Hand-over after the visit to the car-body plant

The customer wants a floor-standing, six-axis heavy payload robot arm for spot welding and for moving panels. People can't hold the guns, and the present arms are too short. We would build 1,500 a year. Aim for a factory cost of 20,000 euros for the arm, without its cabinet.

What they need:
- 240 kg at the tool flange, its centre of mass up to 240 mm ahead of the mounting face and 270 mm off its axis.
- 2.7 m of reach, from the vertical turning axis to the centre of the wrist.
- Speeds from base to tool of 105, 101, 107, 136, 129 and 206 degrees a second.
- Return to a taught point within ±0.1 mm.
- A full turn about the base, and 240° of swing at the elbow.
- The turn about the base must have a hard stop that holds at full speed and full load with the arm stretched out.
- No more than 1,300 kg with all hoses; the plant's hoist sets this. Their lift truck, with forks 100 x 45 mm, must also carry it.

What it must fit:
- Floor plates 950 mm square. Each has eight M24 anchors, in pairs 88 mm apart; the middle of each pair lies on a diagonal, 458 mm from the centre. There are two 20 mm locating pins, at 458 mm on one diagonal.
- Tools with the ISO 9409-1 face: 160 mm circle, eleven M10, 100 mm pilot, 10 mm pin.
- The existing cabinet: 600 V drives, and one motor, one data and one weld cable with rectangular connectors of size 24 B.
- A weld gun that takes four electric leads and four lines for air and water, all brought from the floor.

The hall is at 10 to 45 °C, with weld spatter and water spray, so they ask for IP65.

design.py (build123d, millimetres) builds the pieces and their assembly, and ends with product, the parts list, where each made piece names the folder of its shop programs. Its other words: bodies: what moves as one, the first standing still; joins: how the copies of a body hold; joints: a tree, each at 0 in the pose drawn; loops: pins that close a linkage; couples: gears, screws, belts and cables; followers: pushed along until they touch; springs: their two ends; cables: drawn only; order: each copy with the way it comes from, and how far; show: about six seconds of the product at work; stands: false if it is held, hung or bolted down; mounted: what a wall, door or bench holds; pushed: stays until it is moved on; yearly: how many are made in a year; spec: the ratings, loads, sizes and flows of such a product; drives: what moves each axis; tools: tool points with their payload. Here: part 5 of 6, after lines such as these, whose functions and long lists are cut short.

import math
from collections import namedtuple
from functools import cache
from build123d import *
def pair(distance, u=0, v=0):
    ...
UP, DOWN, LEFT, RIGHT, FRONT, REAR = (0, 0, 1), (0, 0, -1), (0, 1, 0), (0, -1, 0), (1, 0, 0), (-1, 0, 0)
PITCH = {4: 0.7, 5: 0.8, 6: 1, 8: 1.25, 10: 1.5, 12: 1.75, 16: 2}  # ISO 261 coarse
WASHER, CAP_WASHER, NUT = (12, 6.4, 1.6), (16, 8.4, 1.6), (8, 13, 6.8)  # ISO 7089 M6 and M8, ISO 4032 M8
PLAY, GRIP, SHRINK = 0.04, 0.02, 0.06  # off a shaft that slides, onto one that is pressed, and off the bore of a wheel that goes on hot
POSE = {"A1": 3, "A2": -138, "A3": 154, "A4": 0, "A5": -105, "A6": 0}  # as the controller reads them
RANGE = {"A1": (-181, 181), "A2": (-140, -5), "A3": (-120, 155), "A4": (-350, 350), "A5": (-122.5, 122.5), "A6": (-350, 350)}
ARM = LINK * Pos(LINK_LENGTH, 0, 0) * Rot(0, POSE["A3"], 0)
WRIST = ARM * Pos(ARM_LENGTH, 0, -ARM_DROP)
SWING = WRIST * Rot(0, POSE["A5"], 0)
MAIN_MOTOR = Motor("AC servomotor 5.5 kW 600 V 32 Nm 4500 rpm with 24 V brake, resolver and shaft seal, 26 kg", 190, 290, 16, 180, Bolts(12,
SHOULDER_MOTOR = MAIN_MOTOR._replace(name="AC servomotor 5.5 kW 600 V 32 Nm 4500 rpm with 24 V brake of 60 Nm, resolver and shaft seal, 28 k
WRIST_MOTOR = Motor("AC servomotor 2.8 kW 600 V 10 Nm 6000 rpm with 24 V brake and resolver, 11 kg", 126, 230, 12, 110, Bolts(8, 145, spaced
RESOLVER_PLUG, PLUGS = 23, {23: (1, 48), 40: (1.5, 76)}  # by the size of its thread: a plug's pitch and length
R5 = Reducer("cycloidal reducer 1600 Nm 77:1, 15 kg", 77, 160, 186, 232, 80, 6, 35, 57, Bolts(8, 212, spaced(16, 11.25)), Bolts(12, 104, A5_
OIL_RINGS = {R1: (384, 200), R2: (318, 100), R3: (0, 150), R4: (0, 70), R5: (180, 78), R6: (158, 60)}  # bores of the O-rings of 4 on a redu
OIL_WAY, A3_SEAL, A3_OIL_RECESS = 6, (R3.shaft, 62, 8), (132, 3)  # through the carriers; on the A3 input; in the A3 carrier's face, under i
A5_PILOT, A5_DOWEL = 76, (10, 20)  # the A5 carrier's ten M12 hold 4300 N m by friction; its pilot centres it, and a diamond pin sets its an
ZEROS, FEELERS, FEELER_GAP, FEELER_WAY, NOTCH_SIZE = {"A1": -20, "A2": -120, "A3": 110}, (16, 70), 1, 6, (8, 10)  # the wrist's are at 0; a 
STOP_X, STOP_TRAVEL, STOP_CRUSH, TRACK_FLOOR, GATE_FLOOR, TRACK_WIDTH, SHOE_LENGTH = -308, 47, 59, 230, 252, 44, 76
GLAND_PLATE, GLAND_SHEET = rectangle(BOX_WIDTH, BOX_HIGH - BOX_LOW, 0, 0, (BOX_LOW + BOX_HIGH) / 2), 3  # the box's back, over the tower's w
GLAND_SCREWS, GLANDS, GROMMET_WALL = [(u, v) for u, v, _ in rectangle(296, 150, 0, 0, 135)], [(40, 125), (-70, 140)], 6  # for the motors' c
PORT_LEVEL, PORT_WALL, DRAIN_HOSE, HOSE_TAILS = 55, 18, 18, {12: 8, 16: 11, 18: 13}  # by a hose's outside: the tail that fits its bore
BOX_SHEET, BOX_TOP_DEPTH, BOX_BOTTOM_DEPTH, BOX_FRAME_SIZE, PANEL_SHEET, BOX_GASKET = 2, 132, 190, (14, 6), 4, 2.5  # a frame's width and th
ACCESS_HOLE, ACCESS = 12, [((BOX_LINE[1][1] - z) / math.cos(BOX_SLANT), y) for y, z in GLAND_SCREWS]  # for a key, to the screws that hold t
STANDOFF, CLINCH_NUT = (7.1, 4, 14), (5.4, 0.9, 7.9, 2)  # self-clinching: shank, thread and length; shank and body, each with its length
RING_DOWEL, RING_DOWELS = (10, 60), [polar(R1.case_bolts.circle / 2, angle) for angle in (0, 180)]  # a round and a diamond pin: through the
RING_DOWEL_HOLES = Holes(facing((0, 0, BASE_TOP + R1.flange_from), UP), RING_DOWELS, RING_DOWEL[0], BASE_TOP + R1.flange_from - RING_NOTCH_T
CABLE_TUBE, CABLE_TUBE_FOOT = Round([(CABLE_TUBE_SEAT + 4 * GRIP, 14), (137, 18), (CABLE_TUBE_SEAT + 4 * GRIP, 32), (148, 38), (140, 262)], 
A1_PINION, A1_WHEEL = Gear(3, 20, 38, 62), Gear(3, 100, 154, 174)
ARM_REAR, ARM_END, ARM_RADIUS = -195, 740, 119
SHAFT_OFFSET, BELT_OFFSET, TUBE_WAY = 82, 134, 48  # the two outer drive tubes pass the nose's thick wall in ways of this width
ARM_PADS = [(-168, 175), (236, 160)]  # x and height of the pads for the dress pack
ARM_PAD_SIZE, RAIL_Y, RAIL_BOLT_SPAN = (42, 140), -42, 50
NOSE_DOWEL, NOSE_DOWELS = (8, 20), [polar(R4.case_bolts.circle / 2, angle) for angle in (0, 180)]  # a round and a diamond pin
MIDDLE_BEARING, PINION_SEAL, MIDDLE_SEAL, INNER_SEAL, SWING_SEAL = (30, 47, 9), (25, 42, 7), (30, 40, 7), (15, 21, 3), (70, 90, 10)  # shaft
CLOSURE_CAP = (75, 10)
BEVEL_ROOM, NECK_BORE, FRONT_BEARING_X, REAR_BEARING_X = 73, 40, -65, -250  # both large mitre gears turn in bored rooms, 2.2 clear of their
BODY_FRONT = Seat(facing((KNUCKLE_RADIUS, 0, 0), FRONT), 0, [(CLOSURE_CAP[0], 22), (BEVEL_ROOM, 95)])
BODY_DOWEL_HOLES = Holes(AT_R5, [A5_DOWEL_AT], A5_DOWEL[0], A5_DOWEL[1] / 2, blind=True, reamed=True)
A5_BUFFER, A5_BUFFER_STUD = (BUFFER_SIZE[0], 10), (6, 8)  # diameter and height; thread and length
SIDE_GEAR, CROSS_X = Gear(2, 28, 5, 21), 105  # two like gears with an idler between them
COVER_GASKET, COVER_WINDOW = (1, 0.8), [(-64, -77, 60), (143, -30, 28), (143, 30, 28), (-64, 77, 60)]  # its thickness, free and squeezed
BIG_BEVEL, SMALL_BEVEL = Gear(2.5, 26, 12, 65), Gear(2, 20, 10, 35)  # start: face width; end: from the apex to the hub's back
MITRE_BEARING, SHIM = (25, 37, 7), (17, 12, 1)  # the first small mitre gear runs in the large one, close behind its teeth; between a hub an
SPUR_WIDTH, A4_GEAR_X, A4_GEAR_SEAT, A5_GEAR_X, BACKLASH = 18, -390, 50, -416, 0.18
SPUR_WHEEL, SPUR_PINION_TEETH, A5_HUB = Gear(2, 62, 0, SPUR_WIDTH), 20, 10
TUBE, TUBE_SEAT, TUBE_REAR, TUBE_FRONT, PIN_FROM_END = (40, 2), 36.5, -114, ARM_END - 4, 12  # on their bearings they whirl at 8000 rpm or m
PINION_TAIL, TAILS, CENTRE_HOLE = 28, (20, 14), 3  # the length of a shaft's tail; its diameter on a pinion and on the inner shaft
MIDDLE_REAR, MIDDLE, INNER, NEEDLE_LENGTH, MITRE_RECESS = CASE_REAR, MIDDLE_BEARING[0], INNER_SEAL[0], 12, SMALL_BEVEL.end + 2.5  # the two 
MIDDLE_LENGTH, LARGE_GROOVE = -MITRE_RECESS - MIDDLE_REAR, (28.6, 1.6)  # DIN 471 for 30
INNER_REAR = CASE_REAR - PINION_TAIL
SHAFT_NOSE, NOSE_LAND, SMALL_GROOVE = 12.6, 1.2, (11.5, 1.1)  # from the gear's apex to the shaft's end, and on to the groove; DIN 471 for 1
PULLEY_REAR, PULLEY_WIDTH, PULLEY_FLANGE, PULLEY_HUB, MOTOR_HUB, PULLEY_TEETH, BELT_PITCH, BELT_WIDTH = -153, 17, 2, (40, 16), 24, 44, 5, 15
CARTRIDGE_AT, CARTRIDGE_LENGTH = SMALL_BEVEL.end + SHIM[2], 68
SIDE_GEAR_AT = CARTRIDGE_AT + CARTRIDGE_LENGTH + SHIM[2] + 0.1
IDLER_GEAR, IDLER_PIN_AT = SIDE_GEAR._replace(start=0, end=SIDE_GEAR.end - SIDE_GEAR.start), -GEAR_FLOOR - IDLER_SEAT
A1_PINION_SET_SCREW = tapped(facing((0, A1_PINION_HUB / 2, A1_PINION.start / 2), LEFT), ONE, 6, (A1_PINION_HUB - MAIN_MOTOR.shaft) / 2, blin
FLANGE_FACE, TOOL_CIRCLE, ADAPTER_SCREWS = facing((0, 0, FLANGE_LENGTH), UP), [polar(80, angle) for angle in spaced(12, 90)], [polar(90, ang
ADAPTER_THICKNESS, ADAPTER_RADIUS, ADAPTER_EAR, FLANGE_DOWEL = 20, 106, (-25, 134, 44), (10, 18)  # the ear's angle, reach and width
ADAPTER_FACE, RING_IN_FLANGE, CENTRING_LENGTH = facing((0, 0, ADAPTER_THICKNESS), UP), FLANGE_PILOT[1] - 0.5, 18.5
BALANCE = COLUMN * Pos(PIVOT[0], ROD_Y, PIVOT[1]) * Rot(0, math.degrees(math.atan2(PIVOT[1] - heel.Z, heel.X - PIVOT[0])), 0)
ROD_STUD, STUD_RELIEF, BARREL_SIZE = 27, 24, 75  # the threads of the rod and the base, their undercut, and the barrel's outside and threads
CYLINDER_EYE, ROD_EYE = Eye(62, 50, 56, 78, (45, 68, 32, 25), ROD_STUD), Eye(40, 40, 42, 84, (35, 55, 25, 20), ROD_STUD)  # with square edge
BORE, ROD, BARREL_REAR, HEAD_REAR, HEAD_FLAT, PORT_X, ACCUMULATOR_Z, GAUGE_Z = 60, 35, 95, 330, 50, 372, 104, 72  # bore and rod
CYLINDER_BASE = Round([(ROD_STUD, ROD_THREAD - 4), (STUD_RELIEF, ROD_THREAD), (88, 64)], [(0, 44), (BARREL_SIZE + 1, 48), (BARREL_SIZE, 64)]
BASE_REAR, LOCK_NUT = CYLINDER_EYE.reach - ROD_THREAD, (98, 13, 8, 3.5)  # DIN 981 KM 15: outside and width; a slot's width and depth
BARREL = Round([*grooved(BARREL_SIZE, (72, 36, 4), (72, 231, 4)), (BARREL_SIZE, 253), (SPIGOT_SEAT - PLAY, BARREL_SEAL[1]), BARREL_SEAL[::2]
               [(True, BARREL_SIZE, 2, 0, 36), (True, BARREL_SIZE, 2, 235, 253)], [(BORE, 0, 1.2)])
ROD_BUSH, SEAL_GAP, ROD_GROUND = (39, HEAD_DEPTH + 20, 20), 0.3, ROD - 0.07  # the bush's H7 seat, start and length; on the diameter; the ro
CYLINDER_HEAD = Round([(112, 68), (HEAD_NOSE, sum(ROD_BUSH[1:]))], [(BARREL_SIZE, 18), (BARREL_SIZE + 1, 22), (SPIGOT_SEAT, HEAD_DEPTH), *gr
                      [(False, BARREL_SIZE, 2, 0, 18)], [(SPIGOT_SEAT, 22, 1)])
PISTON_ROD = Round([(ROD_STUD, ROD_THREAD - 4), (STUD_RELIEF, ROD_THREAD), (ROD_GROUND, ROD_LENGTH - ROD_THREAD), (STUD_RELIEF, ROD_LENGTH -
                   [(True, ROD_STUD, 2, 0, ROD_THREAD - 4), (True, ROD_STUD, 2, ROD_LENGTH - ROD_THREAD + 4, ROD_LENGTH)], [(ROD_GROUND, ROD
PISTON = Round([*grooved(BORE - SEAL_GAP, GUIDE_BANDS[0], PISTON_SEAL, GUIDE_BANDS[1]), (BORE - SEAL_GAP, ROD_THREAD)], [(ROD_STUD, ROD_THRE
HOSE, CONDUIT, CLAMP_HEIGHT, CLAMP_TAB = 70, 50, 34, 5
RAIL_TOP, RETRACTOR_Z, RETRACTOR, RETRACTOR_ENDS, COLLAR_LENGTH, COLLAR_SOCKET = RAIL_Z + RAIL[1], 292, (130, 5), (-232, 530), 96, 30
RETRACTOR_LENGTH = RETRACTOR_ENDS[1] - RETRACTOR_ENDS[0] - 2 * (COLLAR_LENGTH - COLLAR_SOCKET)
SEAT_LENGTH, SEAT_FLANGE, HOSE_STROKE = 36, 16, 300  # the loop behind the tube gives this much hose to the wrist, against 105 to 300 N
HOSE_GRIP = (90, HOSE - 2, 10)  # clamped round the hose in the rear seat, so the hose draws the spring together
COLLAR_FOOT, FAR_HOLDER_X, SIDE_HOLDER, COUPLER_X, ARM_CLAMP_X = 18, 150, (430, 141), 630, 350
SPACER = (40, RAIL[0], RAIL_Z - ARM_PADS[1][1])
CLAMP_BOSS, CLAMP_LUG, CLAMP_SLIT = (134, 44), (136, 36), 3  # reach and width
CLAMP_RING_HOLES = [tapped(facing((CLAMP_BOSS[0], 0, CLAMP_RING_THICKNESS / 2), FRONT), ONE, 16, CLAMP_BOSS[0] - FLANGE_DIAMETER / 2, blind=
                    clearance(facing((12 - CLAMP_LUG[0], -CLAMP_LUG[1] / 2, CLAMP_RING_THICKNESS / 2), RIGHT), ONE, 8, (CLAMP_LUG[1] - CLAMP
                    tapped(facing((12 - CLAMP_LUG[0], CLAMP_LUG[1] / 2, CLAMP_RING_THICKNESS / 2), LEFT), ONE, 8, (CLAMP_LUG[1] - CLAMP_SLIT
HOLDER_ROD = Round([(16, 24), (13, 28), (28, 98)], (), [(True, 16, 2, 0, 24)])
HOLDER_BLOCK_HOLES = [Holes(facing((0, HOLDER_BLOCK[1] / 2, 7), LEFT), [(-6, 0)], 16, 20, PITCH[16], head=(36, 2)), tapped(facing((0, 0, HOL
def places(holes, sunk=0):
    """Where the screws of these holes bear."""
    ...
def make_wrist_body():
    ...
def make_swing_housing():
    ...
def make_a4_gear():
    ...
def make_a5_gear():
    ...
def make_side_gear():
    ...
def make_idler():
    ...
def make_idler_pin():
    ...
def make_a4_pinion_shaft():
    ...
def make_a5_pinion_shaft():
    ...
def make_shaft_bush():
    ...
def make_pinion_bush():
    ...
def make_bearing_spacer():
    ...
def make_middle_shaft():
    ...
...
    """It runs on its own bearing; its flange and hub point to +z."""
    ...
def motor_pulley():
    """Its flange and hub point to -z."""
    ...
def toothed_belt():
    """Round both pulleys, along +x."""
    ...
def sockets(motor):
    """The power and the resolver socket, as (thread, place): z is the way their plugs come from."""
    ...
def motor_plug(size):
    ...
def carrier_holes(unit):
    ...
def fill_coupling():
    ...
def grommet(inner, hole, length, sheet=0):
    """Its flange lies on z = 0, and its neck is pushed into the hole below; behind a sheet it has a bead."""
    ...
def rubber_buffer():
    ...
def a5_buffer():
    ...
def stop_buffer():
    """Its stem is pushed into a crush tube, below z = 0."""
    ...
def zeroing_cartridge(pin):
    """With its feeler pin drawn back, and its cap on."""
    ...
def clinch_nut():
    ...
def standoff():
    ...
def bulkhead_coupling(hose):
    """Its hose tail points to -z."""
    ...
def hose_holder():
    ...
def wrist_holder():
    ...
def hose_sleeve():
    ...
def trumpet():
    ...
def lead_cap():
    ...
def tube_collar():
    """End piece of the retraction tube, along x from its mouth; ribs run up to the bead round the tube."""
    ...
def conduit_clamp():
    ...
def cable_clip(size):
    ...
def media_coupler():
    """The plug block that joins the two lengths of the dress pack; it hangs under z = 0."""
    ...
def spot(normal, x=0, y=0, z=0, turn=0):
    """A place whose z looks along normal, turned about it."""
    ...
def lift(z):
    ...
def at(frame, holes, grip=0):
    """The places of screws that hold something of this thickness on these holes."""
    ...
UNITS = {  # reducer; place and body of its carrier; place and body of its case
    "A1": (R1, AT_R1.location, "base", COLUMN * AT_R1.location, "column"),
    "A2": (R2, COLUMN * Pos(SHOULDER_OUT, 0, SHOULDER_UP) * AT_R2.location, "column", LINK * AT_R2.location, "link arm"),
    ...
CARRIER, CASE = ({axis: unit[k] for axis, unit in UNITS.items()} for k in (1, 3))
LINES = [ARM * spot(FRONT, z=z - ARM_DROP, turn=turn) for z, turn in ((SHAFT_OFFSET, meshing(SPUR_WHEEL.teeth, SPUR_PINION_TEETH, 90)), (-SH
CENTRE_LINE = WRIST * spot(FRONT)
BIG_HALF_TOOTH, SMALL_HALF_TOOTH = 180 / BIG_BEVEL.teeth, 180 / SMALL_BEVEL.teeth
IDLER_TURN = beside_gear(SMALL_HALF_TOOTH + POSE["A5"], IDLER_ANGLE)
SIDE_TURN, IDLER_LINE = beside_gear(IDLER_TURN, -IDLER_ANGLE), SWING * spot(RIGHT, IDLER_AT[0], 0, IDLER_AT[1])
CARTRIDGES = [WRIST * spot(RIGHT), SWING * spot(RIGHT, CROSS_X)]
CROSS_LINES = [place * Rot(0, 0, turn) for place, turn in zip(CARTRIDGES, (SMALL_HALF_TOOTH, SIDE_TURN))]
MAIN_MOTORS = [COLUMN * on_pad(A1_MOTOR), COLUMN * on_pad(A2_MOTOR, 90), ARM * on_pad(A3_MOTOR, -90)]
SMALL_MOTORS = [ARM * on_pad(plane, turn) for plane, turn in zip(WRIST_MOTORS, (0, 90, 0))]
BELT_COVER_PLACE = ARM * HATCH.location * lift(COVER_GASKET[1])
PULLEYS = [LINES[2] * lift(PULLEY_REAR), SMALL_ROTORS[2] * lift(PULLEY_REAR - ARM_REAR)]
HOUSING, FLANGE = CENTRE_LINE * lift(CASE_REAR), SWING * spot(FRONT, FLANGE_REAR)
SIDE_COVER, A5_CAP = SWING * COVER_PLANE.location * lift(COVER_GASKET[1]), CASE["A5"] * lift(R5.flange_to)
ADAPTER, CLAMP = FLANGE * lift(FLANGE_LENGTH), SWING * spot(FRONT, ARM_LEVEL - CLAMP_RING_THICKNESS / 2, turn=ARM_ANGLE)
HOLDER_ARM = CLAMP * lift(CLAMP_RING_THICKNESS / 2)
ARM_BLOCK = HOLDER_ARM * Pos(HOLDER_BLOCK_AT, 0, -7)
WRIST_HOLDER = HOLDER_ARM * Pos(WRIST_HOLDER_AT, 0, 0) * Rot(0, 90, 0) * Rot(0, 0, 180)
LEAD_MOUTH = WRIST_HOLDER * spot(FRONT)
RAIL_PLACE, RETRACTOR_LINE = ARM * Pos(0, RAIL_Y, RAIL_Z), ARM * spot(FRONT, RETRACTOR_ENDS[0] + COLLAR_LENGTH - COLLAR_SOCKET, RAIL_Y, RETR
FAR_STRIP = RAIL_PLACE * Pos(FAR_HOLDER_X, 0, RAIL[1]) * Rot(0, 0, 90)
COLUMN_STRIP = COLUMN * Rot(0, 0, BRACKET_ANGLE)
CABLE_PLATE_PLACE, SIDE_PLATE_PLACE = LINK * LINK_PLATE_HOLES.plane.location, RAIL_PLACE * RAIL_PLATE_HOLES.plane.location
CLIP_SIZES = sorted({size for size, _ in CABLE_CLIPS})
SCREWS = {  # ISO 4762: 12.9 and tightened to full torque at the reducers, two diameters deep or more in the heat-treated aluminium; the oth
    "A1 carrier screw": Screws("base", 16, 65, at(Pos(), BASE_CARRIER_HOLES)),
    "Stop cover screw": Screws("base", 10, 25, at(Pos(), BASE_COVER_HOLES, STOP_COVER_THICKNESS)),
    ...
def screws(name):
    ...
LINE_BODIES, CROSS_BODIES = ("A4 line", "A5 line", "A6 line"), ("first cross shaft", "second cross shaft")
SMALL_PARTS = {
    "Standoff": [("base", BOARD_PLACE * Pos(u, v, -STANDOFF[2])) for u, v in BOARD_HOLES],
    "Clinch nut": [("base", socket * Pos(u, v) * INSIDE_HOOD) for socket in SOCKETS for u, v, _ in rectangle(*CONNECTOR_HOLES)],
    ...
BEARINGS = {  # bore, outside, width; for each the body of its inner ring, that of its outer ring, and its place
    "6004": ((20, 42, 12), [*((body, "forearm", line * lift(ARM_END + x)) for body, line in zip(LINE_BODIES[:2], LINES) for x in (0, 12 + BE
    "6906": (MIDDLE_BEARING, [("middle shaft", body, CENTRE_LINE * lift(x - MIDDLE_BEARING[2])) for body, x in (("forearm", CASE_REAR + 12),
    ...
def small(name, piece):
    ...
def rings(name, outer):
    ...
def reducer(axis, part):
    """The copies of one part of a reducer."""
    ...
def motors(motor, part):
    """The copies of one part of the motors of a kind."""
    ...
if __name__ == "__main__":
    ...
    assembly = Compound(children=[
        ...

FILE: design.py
        BELT_COVER_PLACE * make_belt_cover(),  # Belt cover-1
        BELT_COVER_PLACE * lift(-sum(COVER_GASKET) / 2) * make_belt_gasket(),  # Belt gasket-1
        PULLEYS[0] * shaft_pulley(),  # Shaft pulley-1
        PULLEYS[1] * motor_pulley(),  # Motor pulley-1
        LINES[2] * lift(PULLEY_REAR + (PULLEY_WIDTH - BELT_WIDTH) / 2) * Rot(0, 0, -math.degrees(math.atan2(SHAFT_OFFSET, BELT_OFFSET))) * toothed_belt(),  # Toothed belt-1
        HOUSING * make_input_housing(),  # Input housing-1
        LINES[0] * lift(ARM_END - PINION_TAIL) * make_a4_pinion_shaft(),  # A4 pinion shaft-1
        LINES[1] * lift(ARM_END - PINION_TAIL) * make_a5_pinion_shaft(),  # A5 pinion shaft-1
        *[line * lift(ARM_END - PINION_TAIL) * make_pinion_bush() for line in LINES[:2]],  # Pinion bush
        *[line * lift(ARM_END + 12) * make_bearing_spacer() for line in LINES[:2]],  # Bearing spacer
        CENTRE_LINE * lift(A4_GEAR_X) * make_a4_gear(),  # A4 gear-1
        CENTRE_LINE * lift(A5_GEAR_X - A5_HUB) * make_a5_gear(),  # A5 gear-1
        CENTRE_LINE * lift(MIDDLE_REAR) * make_middle_shaft(),  # Middle shaft-1
        CENTRE_LINE * lift(INNER_REAR) * make_inner_shaft(),  # Inner shaft-1
        CENTRE_LINE * lift(INNER_REAR) * make_shaft_bush(),  # Shaft bush-1
        WRIST * make_wrist_body(),  # Wrist body-1
        WRIST * BODY_FRONT.plane.location * lift(-22) * sleeve(CLOSURE_CAP[0] + 0.3, 0, CLOSURE_CAP[1]),  # Closure cap-1
        *[place * large_bevel_gear() for place in (WRIST * spot(REAR), WRIST * spot(LEFT, turn=BIG_HALF_TOOTH))],  # Large bevel gear
        *[place * small_bevel_gear() for place in (WRIST * spot(REAR), *CROSS_LINES, SWING * spot(FRONT, CROSS_X, turn=SMALL_HALF_TOOTH - SIDE_TURN))],  # Small bevel gear
        *[place * lift(CARTRIDGE_AT) * make_cartridge() for place in CARTRIDGES],  # Cartridge
        *[place * lift(SHAFT_NOSE) * make_cross_shaft() for place in CROSS_LINES],  # Cross shaft
        *[line * lift(SIDE_GEAR_AT) * make_side_gear() for line in CROSS_LINES],  # Side gear
        IDLER_LINE * lift(SIDE_GEAR_AT + SIDE_GEAR.start) * Rot(0, 0, IDLER_TURN) * make_idler(),  # Idler-1
        IDLER_LINE * lift(IDLER_PIN_AT) * make_idler_pin(),  # Idler pin-1
        SWING * make_swing_housing(),  # Swing housing-1
        SIDE_COVER * make_side_cover(),  # Side cover-1
        SIDE_COVER * lift(-sum(COVER_GASKET) / 2) * make_side_gasket(),  # Side gasket-1
        A5_CAP * make_a5_cap(),  # A5 cap-1
        FLANGE * make_tool_flange(),  # Tool flange-1
        ADAPTER * make_tool_adapter(),  # Tool adapter-1
        ADAPTER * lift(-RING_IN_FLANGE) * make_centring_ring(),  # Centring ring-1
        ADAPTER * Pos(*TOOL_CIRCLE[0], -FLANGE_DOWEL[1] / 2) * dowel(*FLANGE_DOWEL),  # Flange dowel-1
        CLAMP * make_clamp_ring(),  # Clamp ring-1
        HOLDER_ARM * spot(FRONT, CLAMP_BOSS[0] - HOLDER_ROD.outside[1][1]) * make_holder_rod(),  # Holder rod-1
        ARM_BLOCK * make_holder_block(),  # Holder block-1
        at(ARM_BLOCK, HOLDER_BLOCK_HOLES[1], -8)[0] * socket_plug(12, 16, 6),  # Set screw-1
        WRIST_HOLDER * wrist_holder(),  # Wrist holder-1
        LEAD_MOUTH * trumpet(),  # Trumpet-1
        LEAD_MOUTH * lead_cap(),  # Lead cap-1
        COLUMN_STRIP * make_column_bracket(),  # Column bracket-1
        CABLE_PLATE_PLACE * make_cable_plate(),  # Cable plate-1
        RAIL_PLACE * make_rail(),  # Rail-1
        RAIL_PLACE * Pos(ARM_PADS[1][0], 0, -SPACER[2]) * make_rail_spacer(),  # Rail spacer-1
        FAR_STRIP * make_far_bracket(),  # Far bracket-1
        SIDE_PLATE_PLACE * make_side_plate(),  # Side plate-1
        RAIL_PLACE * Pos(COUPLER_X, 0, 0) * media_coupler(),  # Media coupler-1
        RETRACTOR_LINE * make_retraction_tube(),  # Retraction tube-1
        *[ARM * Pos(x, RAIL_Y, RETRACTOR_Z) * Rot(0, 0, turn) * tube_collar() for x, turn in zip(RETRACTOR_ENDS, (0, 180))],  # Tube collar
        *[RETRACTOR_LINE * lift(z) * Rot(turn, 0, 0) * make_spring_seat() for z, turn in ((0, 0), (RETRACTOR_LENGTH, 180))],  # Spring seat
        RETRACTOR_LINE * sleeve(*HOSE_GRIP),  # Hose grip-1
        RETRACTOR_LINE * lift(SEAT_FLANGE) * make_return_spring(),  # Return spring-1
        *reducer("A1", "case"),  # A1 reducer case
        *reducer("A1", "carrier"),  # A1 reducer carrier
        *reducer("A1", "front disc"),  # A1 reducer front disc
        *reducer("A1", "rear disc"),  # A1 reducer rear disc
        *reducer("A1", "crankshaft"),  # A1 reducer crankshaft
        *reducer("A1", "bearing"),  # A1 reducer bearing
        *reducer("A1", "seal"),  # A1 reducer seal
        *reducer("A1", "input"),  # A1 reducer input
        *reducer("A2", "case"),  # A2 reducer case
        *reducer("A2", "carrier"),  # A2 reducer carrier
        *reducer("A2", "front disc"),  # A2 reducer front disc
        *reducer("A2", "rear disc"),  # A2 reducer rear disc
        *reducer("A2", "crankshaft"),  # A2 reducer crankshaft
        *reducer("A2", "bearing"),  # A2 reducer bearing
        *reducer("A2", "seal"),  # A2 reducer seal
        *reducer("A2", "input"),  # A2 reducer input
        *reducer("A3", "case"),  # A3 reducer case
        *reducer("A3", "carrier"),  # A3 reducer carrier
        *reducer("A3", "front disc"),  # A3 reducer front disc
        *reducer("A3", "rear disc"),  # A3 reducer rear disc
        *reducer("A3", "crankshaft"),  # A3 reducer crankshaft
        *reducer("A3", "bearing"),  # A3 reducer bearing
        *reducer("A3", "seal"),  # A3 reducer seal
        *reducer("A3", "input"),  # A3 reducer input
        *reducer("A4", "case"),  # A4 reducer case
        *reducer("A4", "carrier"),  # A4 reducer carrier
        *reducer("A4", "front disc"),  # A4 reducer front disc
        *reducer("A4", "rear disc"),  # A4 reducer rear disc
        *reducer("A4", "crankshaft"),  # A4 reducer crankshaft
        *reducer("A4", "bearing"),  # A4 reducer bearing
        *reducer("A4", "seal"),  # A4 reducer seal
        *reducer("A4", "input"),  # A4 reducer input
        *reducer("A5", "case"),  # A5 reducer case
        *reducer("A5", "carrier"),  # A5 reducer carrier
        *reducer("A5", "front disc"),  # A5 reducer front disc
        *reducer("A5", "rear disc"),  # A5 reducer rear disc
        *reducer("A5", "crankshaft"),  # A5 reducer crankshaft
        *reducer("A5", "bearing"),  # A5 reducer bearing
        *reducer("A5", "seal"),  # A5 reducer seal
        *reducer("A5", "input"),  # A5 reducer input
        *reducer("A6", "case"),  # A6 reducer case
        *reducer("A6", "carrier"),  # A6 reducer carrier
        *reducer("A6", "front disc"),  # A6 reducer front disc
        *reducer("A6", "rear disc"),  # A6 reducer rear disc
        *reducer("A6", "crankshaft"),  # A6 reducer crankshaft
        *reducer("A6", "bearing"),  # A6 reducer bearing
        *reducer("A6", "seal"),  # A6 reducer seal
        *reducer("A6", "input"),  # A6 reducer input
        *motors(MAIN_MOTOR, "housing"),  # Main motor housing
        *motors(MAIN_MOTOR, "stator"),  # Main motor stator
        *motors(MAIN_MOTOR, "rotor"),  # Main motor rotor
        *motors(MAIN_MOTOR, "brake"),  # Main motor brake
        *motors(MAIN_MOTOR, "bearing"),  # Main motor bearing
        *motors(MAIN_MOTOR, "resolver"),  # Main motor resolver
        *motors(SHOULDER_MOTOR, "housing"),  # Shoulder motor housing
        *motors(SHOULDER_MOTOR, "stator"),  # Shoulder motor stator
        *motors(SHOULDER_MOTOR, "rotor"),  # Shoulder motor rotor
        *motors(SHOULDER_MOTOR, "brake"),  # Shoulder motor brake
        *motors(SHOULDER_MOTOR, "bearing"),  # Shoulder motor bearing
        *motors(SHOULDER_MOTOR, "resolver"),  # Shoulder motor resolver
        *motors(WRIST_MOTOR, "housing"),  # Wrist motor housing
        *motors(WRIST_MOTOR, "stator"),  # Wrist motor stator
        *motors(WRIST_MOTOR, "rotor"),  # Wrist motor rotor
        *motors(WRIST_MOTOR, "brake"),  # Wrist motor brake
        *motors(WRIST_MOTOR, "bearing"),  # Wrist motor bearing
        *motors(WRIST_MOTOR, "resolver"),  # Wrist motor resolver
        *rings("6004", False),  # Bearing 6004 inner ring
        *rings("6004", True),  # Bearing 6004 outer ring
        *rings("6906", False),  # Bearing 6906 inner ring
        *rings("6906", True),  # Bearing 6906 outer ring
        *rings("6805", False),  # Bearing 6805 inner ring
        *rings("6805", True),  # Bearing 6805 outer ring
        *rings("6001", False),  # Bearing 6001 inner ring
        *rings("6001", True),  # Bearing 6001 outer ring
        *rings("6814", False),  # Bearing 6814 inner ring
        *rings("6814", True),  # Bearing 6814 outer ring
        *rings("GE45", False),  # Bearing GE45 inner ring
        *rings("GE45", True),  # Bearing GE45 outer ring
        *rings("GE35", False),  # Bearing GE35 inner ring
        *rings("GE35", True),  # Bearing GE35 outer ring
        *small("Standoff", standoff()),  # Standoff
        *small("Clinch nut", clinch_nut()),  # Clinch nut
        *small("Blind grommet", grommet(0, ACCESS_HOLE, 6, BOX_SHEET)),  # Blind grommet
        *small("Conduit grommet", grommet(CONDUIT, CONDUIT + 2 * GROMMET_WALL, 12, GLAND_SHEET)),  # Conduit grommet
        *small("Bulkhead coupling", bulkhead_coupling(12)),  # Bulkhead coupling
        *small("Large bulkhead coupling", bulkhead_coupling(16)),  # Large bulkhead coupling
        *small("Nut", hex_nut(*NUT)),  # Nut
        *small("Buffer", rubber_buffer()),  # Buffer
        *small("A5 buffer", a5_buffer()),  # A5 buffer
        *small("Stop buffer", stop_buffer()),  # Stop buffer
        *small("Oil plug", socket_plug(16, 10, 8)),  # Oil plug
        *small("Zeroing cartridge", zeroing_cartridge(FEELERS[0])),  # Zeroing cartridge
        *small("Long zeroing cartridge", zeroing_cartridge(FEELERS[1])),  # Long zeroing cartridge
        *small("Notch pin", make_notch_pin()),  # Notch pin
        *small("Ring dowel", dowel(*RING_DOWEL)),  # Ring dowel
        *small("Ring diamond pin", diamond_pin(*RING_DOWEL, RING_DOWEL_HOLES.depth)),  # Ring diamond pin
        *small("A5 dowel", diamond_pin(*A5_DOWEL, BODY_DOWEL_HOLES.depth)),  # A5 dowel
        *small("Plug M23", motor_plug(23)),  # Plug M23
        *small("Plug M40", motor_plug(40)),  # Plug M40
        *small("Nose dowel", dowel(*NOSE_DOWEL)),  # Nose dowel
        *small("Nose diamond pin", diamond_pin(*NOSE_DOWEL, NOSE_DOWEL[1] / 2)),  # Nose diamond pin
        *small("Tube pin", dowel(5, TUBE[0])),  # Tube pin
        *small("Shim", sleeve(*SHIM)),  # Shim
        *small("Pulley set screw", socket_plug(6, 10, 3)),  # Pulley set screw
        *small("Pinion set screw", socket_plug(6, A1_PINION_SET_SCREW.depth, 3)),  # Pinion set screw
        *small("Inner shaft seal", lip_seal(*INNER_SEAL)),  # Inner shaft seal
        *small("Middle shaft seal", lip_seal(*MIDDLE_SEAL)),  # Middle shaft seal
        *small("Pinion seal", lip_seal(*PINION_SEAL)),  # Pinion seal
        *small("Swing seal", lip_seal(*SWING_SEAL)),  # Swing seal
        *small("A3 input seal", lip_seal(*A3_SEAL)),  # A3 input seal
        *small("Fill coupling", fill_coupling()),  # Fill coupling
        *small("Motor seal", o_ring(174, 3)),  # Motor seal
        *small("Cable bush", grommet(126, CABLE_TUBE.inside[0][0], 16)),  # Cable bush
        *small("Washer", sleeve(*WASHER)),  # Washer
        *small("Cap washer", sleeve(*CAP_WASHER)),  # Cap washer
        *small("Key 8", parallel_key(8)),  # Key 8
        *small("Key 6", parallel_key(6)),  # Key 6
        *small("Key 4", parallel_key(4)),  # Key 4
        *small("Circlip 30", circlip(LARGE_GROOVE[0], 36, 1.5)),  # Circlip 30
        *small("Circlip 12", circlip(SMALL_GROOVE[0], 16, 1)),  # Circlip 12
        *small("Needle bearing", sleeve(INNER_SEAL[1], INNER + PLAY, NEEDLE_LENGTH)),  # Needle bearing
        *small("Port seal", o_ring(10, 2)),  # Port seal
        *small("Hose holder", hose_holder()),  # Hose holder
        *small("Hose sleeve", hose_sleeve()),  # Hose sleeve
        *small("Conduit clamp", conduit_clamp()),  # Conduit clamp
        *small("Cable clip 36", cable_clip(36)),  # Cable clip 36
        *small("Cable clip 30", cable_clip(30)),  # Cable clip 30
        *small("Cable clip 26", cable_clip(26)),  # Cable clip 26
        *small("Cable clip 20", cable_clip(20)),  # Cable clip 20
        *screws("A1 carrier screw"),  # A1 carrier screw
        *screws("Stop cover screw"),  # Stop cover screw
        *screws("Crush tube screw"),  # Crush tube screw
        *screws("Gland plate screw"),  # Gland plate screw
        *screws("Panel screw"),  # Panel screw
        *screws("Connector screw"),  # Connector screw
        *screws("Earth stud"),  # Earth stud
        *screws("Board screw"),  # Board screw
        *screws("A1 case screw"),  # A1 case screw
        *screws("Stop lug screw"),  # Stop lug screw
        *screws("A2 carrier screw"),  # A2 carrier screw
        *screws("Column motor screw"),  # Column motor screw
        *screws("Pivot plate screw"),  # Pivot plate screw
        *screws("Column bracket screw"),  # Column bracket screw
        *screws("Column holder screw"),  # Column holder screw
        *screws("Column clamp screw"),  # Column clamp screw
        *screws("A2 case screw"),  # A2 case screw
        *screws("A3 carrier screw"),  # A3 carrier screw
        *screws("Heel plate screw"),  # Heel plate screw
        *screws("Cable plate screw"),  # Cable plate screw
        *screws("Link clamp screw"),  # Link clamp screw
        *screws("Link holder screw"),  # Link holder screw
        *screws("A3 case screw"),  # A3 case screw
        *screws("A3 motor screw"),  # A3 motor screw
        *screws("Wrist motor screw"),  # Wrist motor screw
        *screws("A6 motor screw"),  # A6 motor screw
        *screws("Slide screw"),  # Slide screw
        *screws("Stub screw"),  # Stub screw
        *screws("Belt cover screw"),  # Belt cover screw
        *screws("Belt draw screw"),  # Belt draw screw
        *screws("Clip screw"),  # Clip screw
        *screws("Cover clip screw"),  # Cover clip screw
        *screws("A4 case screw"),  # A4 case screw
        *screws("Rear rail screw"),  # Rear rail screw
        *screws("Front rail screw"),  # Front rail screw
        *screws("Coupler screw"),  # Coupler screw
        *screws("Collar screw"),  # Collar screw
        *screws("Far bracket screw"),  # Far bracket screw
        *screws("Far holder screw"),  # Far holder screw
        *screws("Side plate screw"),  # Side plate screw
        *screws("Side holder screw"),  # Side holder screw
        *screws("Rail clamp screw"),  # Rail clamp screw
        *screws("A4 carrier screw"),  # A4 carrier screw
        *screws("A5 carrier screw"),  # A5 carrier screw
        *screws("Wrist cartridge screw"),  # Wrist cartridge screw
        *screws("Swing cartridge screw"),  # Swing cartridge screw
        *screws("A5 case screw"),  # A5 case screw
        *screws("A6 case screw"),  # A6 case screw
        *screws("Side cover screw"),  # Side cover screw
        *screws("Flange screw"),  # Flange screw
        *screws("Block screw"),  # Block screw
        *screws("Adapter screw"),  # Adapter screw
        *screws("Clamp ring screw"),  # Clamp ring screw
        *screws("Port block screw"),  # Port block screw
    ])


# ---------------------------------------------------------------- the product
def copies(name, count=1, first=1):
    return [f"{name}-{k}" for k in range(first, first + count)]


def point(frame, x=0, y=0, z=0):
    return [round(v, 3) for v in (frame * Pos(x, y, z)).position]


def offset(frame, x=0, y=0, z=0):
    return [round(v, 3) for v in (frame * Pos(x, y, z)).position - frame.position]


def way(frame, direction=UP):
    return [round(v, 6) for v in (frame * Pos(direction)).position - frame.position]


ORANGE, BLACK, STEEL, BRIGHT = "#e8641b paint", "#1c1c1e paint", "steel", "aluminium"
IRON, CAST_ALUMINIUM, ALUMINIUM = "ductile iron", "aluminium A356", "aluminium 6061-T6"  # the A356 castings are in the T6 temper: their threads, two diameters long or more, bear the reducers' screws
MILD, STRONG, SHEET, C45, ALLOY, SHAFTING = "mild steel S235", "structural steel S355", "steel DC01", "steel C45", "alloy steel 42CrMo4", "hardened shaft steel"
MADE = {  # material, finish, and the turned shape whose threads it has
    "Base": (IRON, BLACK), "Notched ring": (IRON, ORANGE), "Column": (IRON, ORANGE), "Link arm": (IRON, ORANGE), "Forearm": (CAST_ALUMINIUM, ORANGE), "Wrist body": (IRON, ORANGE), "Swing housing": (CAST_ALUMINIUM, ORANGE),
    "Input housing": (ALUMINIUM, ORANGE), "Side cover": (ALUMINIUM, ORANGE), "Side gasket": ("rubber", "black rubber"), "A5 cap": (ALUMINIUM, ORANGE), "Tool flange": (C45, STEEL), "Cartridge": (C45, STEEL), "Cable tube": (MILD, STEEL),
    "A1 pinion": (ALLOY, STEEL), "A4 gear": (ALLOY, STEEL), "A5 gear": (ALLOY, STEEL), "Side gear": (ALLOY, STEEL), "Idler": (ALLOY, STEEL), "Idler pin": (C45, STEEL),
    "A4 pinion shaft": (ALLOY, STEEL), "A5 pinion shaft": (ALLOY, STEEL), "Drive tube": (MILD, STEEL), "Coupling": (C45, STEEL), "Pulley shaft": (C45, STEEL), "Shaft bush": (C45, STEEL),
    "Pinion bush": (C45, STEEL), "Bearing spacer": (C45, STEEL), "Pulley stub": (C45, "zinc steel"), "Motor slide": (MILD, "zinc steel"), "Heel spacer": (MILD, "zinc steel"), "Gland plate": (SHEET, BLACK),
    "Middle shaft": (SHAFTING, STEEL), "Inner shaft": (SHAFTING, STEEL), "Cross shaft": (ALLOY, STEEL),
    "Stop lug": (ALLOY, ORANGE), "Stop finger": (ALLOY, "zinc steel"), "Stop cover": (MILD, BLACK), "Crush tube": (MILD, "zinc steel"), "Notch pin": ("stainless steel 304", "stainless steel"),
    "Box hood": (SHEET, BLACK), "Box frame": (MILD, BLACK), "Box panel": (MILD, BLACK), "Board panel": (MILD, BLACK), "Box gasket": ("foam", "black rubber"), "Resolver board": ("FR4", "green plastic"),
    "Pivot pin": (ALLOY, STEEL), "Heel pin": (ALLOY, STEEL), "Pivot plate": (MILD, BLACK), "Heel plate": (MILD, "zinc steel"), "Cylinder eye": (C45, BLACK), "Rod eye": (C45, BLACK),
    "Cylinder base": (C45, BLACK, CYLINDER_BASE), "Barrel": (C45, BLACK, BARREL), "Cylinder head": (C45, BLACK, CYLINDER_HEAD), "Port block": (C45, BLACK), "Piston": ("cast iron", STEEL, PISTON), "Piston rod": (C45, "chrome", PISTON_ROD),
    "Tool adapter": (ALUMINIUM, BRIGHT), "Centring ring": (C45, STEEL), "Clamp ring": (ALUMINIUM, BRIGHT), "Holder rod": (C45, "zinc steel", HOLDER_ROD), "Holder block": (ALUMINIUM, BRIGHT), "Rail": (ALUMINIUM, BRIGHT), "Rail spacer": (ALUMINIUM, BRIGHT),
    "Column bracket": (STRONG, BLACK), "Far bracket": (STRONG, BLACK), "Side plate": (MILD, BLACK), "Cable plate": (MILD, BLACK), "Retraction tube": (ALUMINIUM, "#2b2c30 paint"),
    "Spring seat": ("acetal (POM)", "black plastic"), "Return spring": ("spring steel", STEEL), "Belt cover": (MILD, ORANGE), "Belt gasket": ("rubber", "black rubber")}


def thread(male, d, pitch, start, end):
    return {"male": male, "d": d, "pitch": pitch, "from": list(start), "to": list(end)}


def hole_threads(holes, pitch=None):
    return [thread(False, holes.d, pitch or holes.pitch, point(place), point(place, z=-holes.depth)) for place in places(holes)]


def bought(name, finish, material=STEEL, grams=None, **more):
    return {"bought": name, "finish": finish, "material": material, **({"grams": round(grams)} if grams else {}), **more}


def stud(d, pitch, length):
    return [thread(True, d, pitch, (0, 0, 0), (0, 0, -length))]


pieces = {name: {"folder": name.lower().replace(" ", "_"), "material": material, "finish": finish} for name, (material, finish, *_) in MADE.items()}
for name, (_, _, *shape) in MADE.items():
    if shape:
        pieces[name]["threads"] = [thread(male, d, pitch, (0, 0, start), (0, 0, end)) for male, d, pitch, start, end in shape[0].threads]

pieces["Cylinder eye"]["threads"], pieces["Rod eye"]["threads"], pieces["Clamp ring"]["threads"] = map(hole_threads, (eye_thread(CYLINDER_EYE), eye_thread(ROD_EYE), CLAMP_RING_HOLES[0]))
pieces.update({name: {"bought": f"ISO4762 M{group.size}x{group.length}"} for name, group in SCREWS.items()})
REDUCER_PARTS, MOTOR_PARTS = ("case", "carrier", "front disc", "rear disc", "crankshaft", "bearing", "seal", "input"), ("housing", "stator", "rotor", "brake", "bearing", "resolver")
REDUCER_GRAMS = {"A1": (34000, 37000, 4500, 4500, 1100, 2200, 110, 10200), "A2": (30000, 38000, 4300, 4300, 1800, 1700, 90, 2200), "A3": (19500, 20800, 2300, 2300, 920, 990, 70, 3200),
                 "A4": (8500, 6600, 750, 750, 260, 350, 50, 850), "A5": (6500, 5600, 580, 580, 280, 290, 50, 520), "A6": (4200, 4000, 380, 380, 200, 200, 50, 190)}
MOTOR_GRAMS = {"Main": (6500, 9800, 5900, 3000, 350, 100), "Shoulder": (7000, 9800, 6000, 4400, 350, 100), "Wrist": (3000, 4200, 2200, 1300, 120, 80)}


def reducer_copies(axis, *parts):
    count = {"crankshaft": UNITS[axis][0].cranks, "bearing": 2}
    return [copy for part in parts or REDUCER_PARTS for copy in copies(f"{axis} reducer {part}", count.get(part, 1))]


def motor_copies(axis, *parts):
    size, k = {1: ("Main", 0), 2: ("Shoulder", 0), 3: ("Main", 1)}.get(axis, ("Wrist", axis - 4))
    return [copy for part in parts or MOTOR_PARTS for count in [1 + (part == "bearing")] for copy in copies(f"{size} motor {part}", count, k * count + 1)]


RUBBER, URETHANE, NYLON, RED = ("black rubber", "rubber NBR"), ("black rubber", "rubber, cast polyurethane"), ("#26272a plastic", "PA6"), ("#c02a38 plastic", "PA6")
for axis, (unit, *_) in UNITS.items():
    pieces.update({f"{axis} reducer {part}": bought(unit.name, *{"seal": RUBBER, "case": (ORANGE, STEEL)}.get(part, (STEEL, STEEL)), grams) for part, grams in zip(REDUCER_PARTS, REDUCER_GRAMS[axis])})
    if unit is not R5:
        pieces[f"{axis} reducer carrier"]["threads"] = hole_threads(carrier_holes(unit), PITCH[unit.carrier_bolts.size])
pieces.update({f"{size} motor {part}": bought(motor.name, *{"housing": (BLACK, "aluminium"), "stator": ("copper", STEEL)}.get(part, (STEEL, STEEL)), grams)
               for size, motor in (("Main", MAIN_MOTOR), ("Shoulder", SHOULDER_MOTOR), ("Wrist", WRIST_MOTOR)) for part, grams in zip(MOTOR_PARTS, MOTOR_GRAMS[size])})
for size, motor in (("Main", MAIN_MOTOR), ("Shoulder", SHOULDER_MOTOR), ("Wrist", WRIST_MOTOR)):
    pieces[f"{size} motor housing"]["threads"] = [thread(True, d, PLUGS[d][0], point(place), point(place, z=12)) for d, place in sockets(motor)]
pieces.update({f"{axis} {part} seal": {"bought": f"ORING {d}x4"} for axis, (unit, *_) in UNITS.items() for part, d in zip(("case", "carrier"), OIL_RINGS[unit]) if d})
BEARING_NAMES = {"6906": "deep groove ball bearing 6906 30 x 47 x 9", "6814": "deep groove ball bearing 6814 70 x 90 x 10",
                 "GE45": "maintenance-free spherical plain bearing GE 45 UK-2RS, PTFE fabric on hard chrome", "GE35": "maintenance-free spherical plain bearing GE 35 UK-2RS, PTFE fabric on hard chrome"}
for name in BEARINGS:
    for side in ("inner", "outer"):
        pieces[f"Bearing {name} {side} ring"] = bought(BEARING_NAMES[name], STEEL) if name in BEARING_NAMES else {"bought": f"BEARING {name}"}  # 2RS where they stand outside the oil
HOLDER_NAME, WRIST_HOLDER_NAME, GAUGE_NAME = "hinged system holder with sleeve for 70 mm hose", "system holder on a 28 mm stem with trumpet and lead cap for 70 mm hose", "pressure gauge 63 mm 0 to 400 bar, back stem M16 x 1.5 with sealing ring"
pieces.update({
    **{name: bought(f"heavy-duty connector size 24 B, keyed, with flange gasket and hood, {inserts}", "#8b8e90 paint", "aluminium", 650) for name, inserts in (
        ("Motor connector", "six motor modules 1000 V 70 A with brake contacts"), ("Data connector", "screened module 50 V 10 A"), ("Weld connector", "power modules 1000 V 200 A, a 40 A module for the gun's motor and a signal module"))},
    "Standoff": bought("blind self-clinching standoff M4 x 14", "zinc steel", threads=[thread(False, 4, PITCH[4], (0, 0, STANDOFF[2]), (0, 0, PANEL_SHEET))]), "Clinch nut": {"bought": "CLINCH M4"},
    **{name: bought(f"self-sealing bulkhead quick coupling M22 x 1.5 with hose tail {HOSE_TAILS[hose]} and hose clip", "brass", "brass", threads=stud(22, 1.5, 16)) for name, hose in (("Bulkhead coupling", 12), ("Large bulkhead coupling", 16))},
    "Drain outlet": bought("bulkhead oil drain M16 x 1.5 with hose tail 13, hose clip and sealed screw cap", "zinc steel", threads=stud(16, 1.5, 16)), "Ring dowel": {"bought": "ISO2338 10x60"},
    "Drain nipple": bought("hose nipple M16 x 1.5 with sealing ring", "brass", "brass", threads=stud(16, 1.5, 10)), "Blind grommet": bought("blind grommet for a 12 hole", *RUBBER),
    "Nut": {"bought": "ISO4032 M8"}, "Set screw": {"bought": "ISO4026 M12x16"},
    "Nose dowel": {"bought": "ISO2338 8x20"}, "Flange dowel": {"bought": "ISO2338 10x18"}, "Tube pin": bought("coiled spring pin ISO 8750 5 x 40", "blackened steel"),
    "Washer": {"bought": "ISO7089 M6"}, "Cap washer": {"bought": "ISO7089 M8"}, "Pinion set screw": {"bought": "ISO4026 M6x8"},
    **{name: bought(f"hardened and ground diamond locating pin {d} x {length}, shank r6", STEEL) for name, (d, length) in (("Ring diamond pin", RING_DOWEL), ("Nose diamond pin", NOSE_DOWEL), ("A5 dowel", A5_DOWEL))},
    "Pulley set screw": {"bought": "ISO4026 M6x10"}, "Thread seal": {"bought": "ORING 24x2.5"}, "Tube seat seal": {"bought": "ORING 137x3"}, "Motor seal": {"bought": "ORING 174x3"},
    "Rod bush": bought("plain bush, PTFE on bronze, 35 x 39 x 20", "bronze", "bronze"), "Fill coupling": bought("test coupling M16 x 1.5, 630 bar, with check valve, sealing ring and cap", "zinc steel", threads=stud(16, 1.5, 12)),
    "Cable bush": bought("edge guard ring NBR for a 130 bore", *RUBBER), "Conduit grommet": bought("sealing grommet NBR with strain relief for 50 mm conduit", *RUBBER),
    "Barrel seal": {"bought": "ORING 67x2.5"}, "Back-up ring": bought("slit back-up ring 67 x 71 x 1.4", "white plastic", "acetal (POM)", flexible=True), "Port seal": {"bought": "ORING 10x2"},
    "Piston seal": bought("slipper piston seal with O-ring, ISO 7425, 60 x 49 x 4.2, 600 bar", *RUBBER), "Guide band": bought("slit guide band for a 60 bore, 4 x 1.55", "#5a4630 plastic", "acetal (POM)", flexible=True),
    "Rod seal": bought("step seal with O-ring, ISO 7425, 35 x 45.7 x 4.2, 600 bar", *RUBBER), "Rod cup": bought("U-cup rod seal, polyurethane, ISO 5597, 35 x 43 x 6.3, 400 bar", *URETHANE),
    "Bursting disc": bought("bursting disc 330 bar in a plug M16 x 1.5, with outlet throttle and sealing ring", "zinc steel", threads=stud(16, 1.5, 12)),
    "Cable tube seal": bought("radial shaft seal NBR 140 x 160 x 12", *RUBBER), "Closure cap": bought("closure cap NBR 75 x 10", *RUBBER), "Bellows": bought("rod bellows NBR 84 to 35, 80 to 400 long, with four vent sieves and its two band clamps", *RUBBER),
    "Buffer": bought("stop buffer, polyurethane 95 Shore A, 40 x 30 with M8 stud", *URETHANE, threads=stud(8, PITCH[8], 12)), "Stop buffer": bought("push-in buffer, polyurethane 95 Shore A, for tube 32 x 3", *URETHANE),
    "A5 buffer": bought("stop buffer, polyurethane 95 Shore A, {} x {} with stud M{} x {}".format(*A5_BUFFER, *A5_BUFFER_STUD), *URETHANE, threads=stud(A5_BUFFER_STUD[0], PITCH[A5_BUFFER_STUD[0]], A5_BUFFER_STUD[1])),
    "Oil plug": bought("screw plug DIN 906 M16 x 1.5", "zinc steel", threads=stud(16, 1.5, 10)), "Core hole cap": bought("sealing cap for a 40 hole", *RUBBER),
    **{name: bought(f"zeroing gauge cartridge M10 with cap and a sprung feeler pin of {pin}", "zinc steel", threads=stud(10, PITCH[10], 11)) for name, pin in zip(("Zeroing cartridge", "Long zeroing cartridge"), FEELERS)},
    **{name: bought("radial shaft seal FKM {} x {} x {}".format(*sizes), *RUBBER)
       for name, sizes in (("Inner shaft seal", INNER_SEAL), ("Middle shaft seal", MIDDLE_SEAL), ("Pinion seal", PINION_SEAL), ("Swing seal", SWING_SEAL), ("A3 input seal", A3_SEAL))},
    **{f"Plug M{d}": bought(f"circular plug M{d}, keyed, 630 V {amps} A", "zinc steel", "brass", grams, threads=[thread(False, d, PLUGS[d][0], (0, 0, 0), (0, 0, 12))]) for d, amps, grams in ((23, 30, 110), (40, 70, 380))},
    "Key 8": bought("parallel key DIN 6885 A 8 x 7 x 25", STEEL), "Key 6": bought("parallel key DIN 6885 A 6 x 6 x 14", STEEL), "Key 4": bought("parallel key DIN 6885 A 4 x 4 x 18", STEEL),
    "Circlip 30": bought("circlip DIN 471 30 x 1.5", "blackened steel", "spring steel", flexible=True), "Circlip 12": bought("circlip DIN 471 12 x 1", "blackened steel", "spring steel", flexible=True),
    "Needle bearing": bought("drawn cup needle bearing HK 1512", STEEL), "Shim": bought("support ring 12 x 17 x 1", STEEL),
    "Large bevel gear": bought("mitre gear module 2.5, 26 teeth, hardened and lapped, bore 30 with keyway, recessed 37", STEEL), "Small bevel gear": bought("mitre gear module 2, 20 teeth, hardened and lapped, hub 25, bore 12 with keyway", STEEL),
    "Shaft pulley": bought("timing pulley 44-5MGT-15, one flange, bored 42 for its bearing and 20 with keyway", STEEL), "Toothed belt": bought("timing belt 535-5MGT-15", *RUBBER),
    "Motor pulley": bought("timing pulley 44-5MGT-15, one flange, bore 19 with keyway", STEEL, threads=hole_threads(PULLEY_SET_SCREW)),
    "Accumulator": bought("diaphragm accumulator 0.95 l 350 bar, nitrogen at 100 bar, with sealing ring", BLACK, STEEL, 4200, threads=stud(18, 1.5, 14)),
    "Lock nut": bought("slotted lock nut DIN 981 KM 15, M75 x 2", "blackened steel", threads=[thread(False, BARREL_SIZE, 2, (0, 0, 0), (0, 0, LOCK_NUT[1]))]),
    "Breather": bought("breather filter M10 x 1, water-repellent PTFE 5 um under a hood, IP65, with sealing ring", "zinc steel", threads=stud(10, 1, 7)),
    "Gauge case": bought(GAUGE_NAME, "stainless steel", STEEL, 190, threads=stud(16, 1.5, 12)), "Gauge dial": bought(GAUGE_NAME, "white plastic", "PC", 10),
    "Hose holder": bought(HOLDER_NAME, *NYLON), "Hose sleeve": bought(HOLDER_NAME, *RED), "Conduit clamp": bought("conduit clamp for 50 mm conduit", *NYLON),
    "Wrist holder": bought(WRIST_HOLDER_NAME, "#4a4d52 plastic", "PA6"), "Trumpet": bought(WRIST_HOLDER_NAME, *RED), "Lead cap": bought(WRIST_HOLDER_NAME, "#6b4a52 plastic", "PA6"),
    **{f"Cable clip {size}": bought(f"cushioned cable clip for a bundle of {size}, for an M6 screw", *NYLON) for size in CLIP_SIZES},
    "Hose grip": bought("split ring for 70 mm corrugated hose", *NYLON), "Tube collar": bought("end collar for 130 mm retraction tube", "#3a3b40 plastic", "PA6"),
    "Media coupler": bought("multi-coupler for power, signals, air and water", *NYLON, 1500, threads=[thread(False, 8, PITCH[8], (u, v, 0), (u, v, -20)) for u, v in pair(44)])})


def first(*names):
    return [name if name[-1].isdigit() and "-" in name else f"{name}-1" for name in names]


MOTOR_FIXED = [part for part in MOTOR_PARTS if part != "rotor"]
bodies = {
    "base": [], "stop finger": first("Stop finger"),
    "column": first("Notched ring", "Stop lug", "Column", "Cable tube seal", "Pivot pin", "Pivot plate", "Column bracket") + motor_copies(1, *MOTOR_FIXED) + motor_copies(2, *MOTOR_FIXED),
    "link arm": first("Link arm", "Core hole cap", "Heel pin", "Heel plate", "Cable plate") + copies("Heel spacer", 2),
    "cylinder": first("Cylinder eye", "Cylinder base", "Breather", "Lock nut", "Barrel", "Barrel seal", "Back-up ring", "Cylinder head", "Rod seal", "Rod cup", "Rod bush", "Gauge case", "Gauge dial", "Bursting disc") + copies("Port block", 2) + copies("Accumulator", 2),
    "rod": first("Piston", "Piston seal", "Thread seal", "Piston rod", "Rod eye", "Bellows") + copies("Guide band", 2),
    "forearm": first("Forearm", "Input housing", "Motor slide", "Belt cover", "Belt gasket", "Pulley stub", "Toothed belt", "Rail", "Rail spacer", "Far bracket", "Side plate", "Media coupler", "Retraction tube", "Return spring", "Spring seat-2") + copies("Tube collar", 2)
    + [copy for axis in range(3, 7) for copy in motor_copies(axis, *MOTOR_FIXED)],
    "hose seat": first("Spring seat-1", "Hose grip"),
    "wrist": first("Wrist body", "Closure cap", "Cartridge-1"), "swing": first("Swing housing", "Side cover", "Side gasket", "A5 cap", "Cartridge-2", "Idler pin"),
    "flange": first("Tool flange", "Tool adapter", "Centring ring", "Flange dowel", "Clamp ring", "Holder rod", "Holder block", "Wrist holder", "Trumpet", "Lead cap", "Set screw"),
    "A1 rotor": first("A1 pinion") + motor_copies(1, "rotor"), "A1 input": first("A1 reducer input"),
    "A2 rotor": first("A2 reducer input") + motor_copies(2, "rotor"), "A3 rotor": first("A3 reducer input") + motor_copies(3, "rotor"),
    "A4 line": first("Coupling-1", "Drive tube-1", "Pinion bush-1", "Bearing spacer-1", "A4 pinion shaft") + motor_copies(4, "rotor"), "A4 input": first("A4 gear", "A4 reducer input"),
    "A5 line": first("Coupling-2", "Drive tube-2", "Pinion bush-2", "Bearing spacer-2", "A5 pinion shaft") + motor_copies(5, "rotor"), "A5 gear": first("A5 gear"),
    "middle shaft": first("Middle shaft", "Large bevel gear-1"), "A5 input": first("Large bevel gear-2", "A5 reducer input"),
    "A6 rotor": first("Motor pulley") + motor_copies(6, "rotor"), "A6 line": first("Shaft pulley", "Pulley shaft", "Drive tube-3", "Shaft bush"), "inner shaft": first("Inner shaft", "Small bevel gear-1"),
    "first cross shaft": first("Cross shaft-1", "Small bevel gear-2"), "side gear": first("Side gear-1"), "idler": first("Idler"),
    "second cross shaft": first("Cross shaft-2", "Small bevel gear-3", "Side gear-2"), "A6 input": first("Small bevel gear-4", "A6 reducer input")}
for axis, (unit, _, carrier, _, case) in UNITS.items():
    bodies[carrier] += reducer_copies(axis, "carrier", "front disc", "rear disc", "crankshaft") + first(f"{axis} carrier seal")
    bodies[case] += reducer_copies(axis, "case", "bearing", "seal") + first(f"{axis} case seal") * bool(OIL_RINGS[unit][0])
for name, group in SCREWS.items():
    bodies[group.body] += copies(name, len(group.places))
for name, seats in SMALL_PARTS.items():
    for k, (body, _) in enumerate(seats, 1):
        bodies[body].append(f"{name}-{k}")
for name, (_, seats) in BEARINGS.items():
    for k, (inner, outer, _) in enumerate(seats, 1):
        bodies[inner].append(f"Bearing {name} inner ring-{k}")
        bodies[outer].append(f"Bearing {name} outer ring-{k}")

RING_SEATS = {  # what each bearing's inner and outer ring is pressed on and in
    "6004": [("A4 pinion shaft", "Input housing")] * 2 + [("A5 pinion shaft", "Input housing")] * 2 + [(None, "Shaft pulley")],
    "6906": [("Middle shaft", "Input housing")] + [("Middle shaft", "Wrist body")] * 2, "6805": [("Small bevel gear-1", "Large bevel gear-1")],
    "6001": [(f"Cross shaft-{k}", f"Cartridge-{k}") for k in (1, 1, 2, 2)] + [("Idler pin", "Idler")] * 2,
    "6814": [("Cartridge-1", "Swing housing")], "GE45": [(None, "Cylinder eye")], "GE35": [(None, "Rod eye")]}
TUBE_ENDS = [("Coupling-1", "Pinion bush-1"), ("Coupling-2", "Pinion bush-2"), ("Pulley shaft-1", "Shaft bush-1")]
PRESSED = [("Cable tube", "Base"), ("Cable tube seal", "Column"), ("Pivot pin", "Column"), ("Closure cap", "Wrist body"), ("Flange dowel", "Tool flange"), ("Centring ring", "Tool adapter"), ("A4 gear", "A4 reducer input"),
           ("Idler pin", "Swing housing"), ("Core hole cap", "Link arm"), ("Rod bush", "Cylinder head"), ("Hose grip", "Spring seat-1"), ("Large bevel gear-1", "Middle shaft"), ("Large bevel gear-2", "A5 reducer input"),
           *zip(copies("Small bevel gear", 4), ("Inner shaft", "Cross shaft-1", "Cross shaft-2", "A6 reducer input")), *zip(copies("Tube pin", 6), copies("Drive tube", 3) * 2),
           *((end, f"Drive tube-{k}") for k, ends in enumerate(TUBE_ENDS, 1) for end in ends),
           *zip(copies("Stop buffer", 2), copies("Crush tube", 2)), *zip(copies("Notch pin", 3), ("Notched ring", "Link arm", "Wrist body")), *zip(copies("Bearing spacer", 2), ("A4 pinion shaft", "A5 pinion shaft")),
           *((copy, holder) for name, holder in (("Standoff", "Board panel"), ("Clinch nut", "Box hood"), ("Cable bush", "Cable tube"), ("Nose dowel", "Input housing"), ("Needle bearing", "Middle shaft"), ("A5 dowel", "Wrist body"), ("Ring dowel", "Column"),
                                                ("Ring diamond pin", "Column"), ("Nose diamond pin", "Input housing"),
                                                ("Inner shaft seal", "Middle shaft"), ("Middle shaft seal", "Input housing"), ("Pinion seal", "Input housing"), ("Swing seal", "Swing housing"), ("A3 input seal", "A3 reducer case"))
             for copy in copies(name, len(SMALL_PARTS[name]))),
           *((f"Bearing {name} {side} ring-{k}", seat) for name, seats in RING_SEATS.items() for k, both in enumerate(seats, 1) for side, seat in zip(("inner", "outer"), both) if seat)]
WELDED = [("Box hood", "Gland plate"), *((frame, other) for frame in copies("Box frame", 2) for other in ("Box hood", "Gland plate"))]


def hinge(name, on, moves, frame, axis, x=0, y=0, z=0):
    travel = {"range": [end - POSE[name] for end in RANGE[name]], "after": {other: 0 for other in RANGE if other != name}} if name in RANGE else {}  # the controller holds the other axes still
    return {"name": name, "type": "hinge", "on": on, "moves": moves, "at": point(frame, x, y, z), "axis": way(frame, axis), **travel}


def shaft(name, on, frame, axis, x=0, y=0, z=0):
    return hinge(name, on, name, frame, axis, x, y, z)


def middle_of(axis):
    return CASE[axis] * lift(UNITS[axis][0].length / 2)


joints = [
    hinge("A1", "base", "column", middle_of("A1"), DOWN), hinge("A2", "column", "link arm", middle_of("A2"), DOWN), hinge("A3", "link arm", "forearm", middle_of("A3"), UP),
    hinge("A4", "forearm", "wrist", middle_of("A4"), UP), hinge("A5", "wrist", "swing", middle_of("A5"), UP), hinge("A6", "swing", "flange", middle_of("A6"), UP),
    {"name": "stop finger", "type": "slide", "on": "base", "moves": "stop finger", "axis": list(LEFT), "at": [STOP_X, 0, TRACK_FLOOR], "range": [-STOP_TRAVEL, STOP_TRAVEL]},
    {"name": "hose seat", "type": "slide", "on": "forearm", "moves": "hose seat", "axis": way(RETRACTOR_LINE), "at": point(RETRACTOR_LINE), "range": [0, HOSE_STROKE], "holds_by": "load"},
    shaft("cylinder", "column", BALANCE, LEFT), {"name": "rod", "type": "slide", "on": "cylinder", "moves": "rod", "axis": way(BALANCE, FRONT), "at": point(BALANCE, HEAD_REAR + ROD_BUSH[1])},
    shaft("A1 input", "column", middle_of("A1"), UP), shaft("A1 rotor", "column", MAIN_MOTORS[0], DOWN, z=-12),
    shaft("A2 rotor", "column", MAIN_MOTORS[1], DOWN, z=-12), shaft("A3 rotor", "forearm", MAIN_MOTORS[2], DOWN, z=-12),
    shaft("A4 input", "forearm", middle_of("A4"), UP), *(shaft(name, "forearm", line, DOWN, z=x) for name, line, x in zip(LINE_BODIES, LINES, (ARM_END + 18, ARM_END + 18, PULLEY_REAR + 6))),
    shaft("A5 input", "wrist", middle_of("A5"), UP), shaft("middle shaft", "wrist", WRIST, REAR, REAR_BEARING_X - 4), shaft("A5 gear", "forearm", WRIST, REAR, A5_GEAR_X + SPUR_WIDTH / 2),
    shaft("A6 input", "swing", middle_of("A6"), UP), shaft("second cross shaft", "swing", CARTRIDGES[1], UP, z=70), shaft("idler", "swing", IDLER_LINE, UP, z=SIDE_GEAR_AT + 12),
    shaft("side gear", "swing", CARTRIDGES[0], UP, z=SIDE_GEAR_AT + 12),
    shaft("first cross shaft", "wrist", CARTRIDGES[0], UP, z=70), shaft("inner shaft", "wrist", WRIST, REAR, 3 - SMALL_BEVEL.end), shaft("A6 rotor", "forearm", SMALL_MOTORS[2], DOWN, z=-10)]


def couple(follows, drive, ratio, follower, driver, **more):
    return {"follows": follows, "drive": drive, "ratio": ratio, "between": first(follower, driver), **more}


def geared_down(follows, axis, sign, output):
    return couple(follows, axis, sign * UNITS[axis][0].ratio, f"{axis} reducer input", f"{axis} reducer {output}", unit=True)


SPUR_RATIO = SPUR_WHEEL.teeth / SPUR_PINION_TEETH
couples = [
    geared_down("A1 input", "A1", 1, "case"), couple("A1 rotor", "A1 input", -A1_WHEEL.teeth / A1_PINION.teeth, "A1 pinion", "A1 reducer input"),
    geared_down("A2 rotor", "A2", -1, "case"), geared_down("A3 rotor", "A3", -1, "case"),
    geared_down("A4 input", "A4", 1, "carrier"), couple("A4 line", "A4 input", -SPUR_RATIO, "A4 pinion shaft", "A4 gear"),
    geared_down("A5 input", "A5", -1, "case"), couple("middle shaft", "A5 input", -1, "Large bevel gear-1", "Large bevel gear-2"), couple("A5 line", "A5 gear", -SPUR_RATIO, "A5 pinion shaft", "A5 gear"),
    geared_down("A6 input", "A6", 1, "carrier"), couple("second cross shaft", "A6 input", 1, "Small bevel gear-3", "Small bevel gear-4"),
    couple("idler", "second cross shaft", -1, "Idler", "Side gear-2"), couple("side gear", "idler", -1, "Side gear-1", "Idler"), couple("inner shaft", "first cross shaft", -1, "Small bevel gear-1", "Small bevel gear-2"),
    couple("A6 rotor", "A6 line", 1, "Motor pulley", "Shaft pulley", belt="Toothed belt-1")]
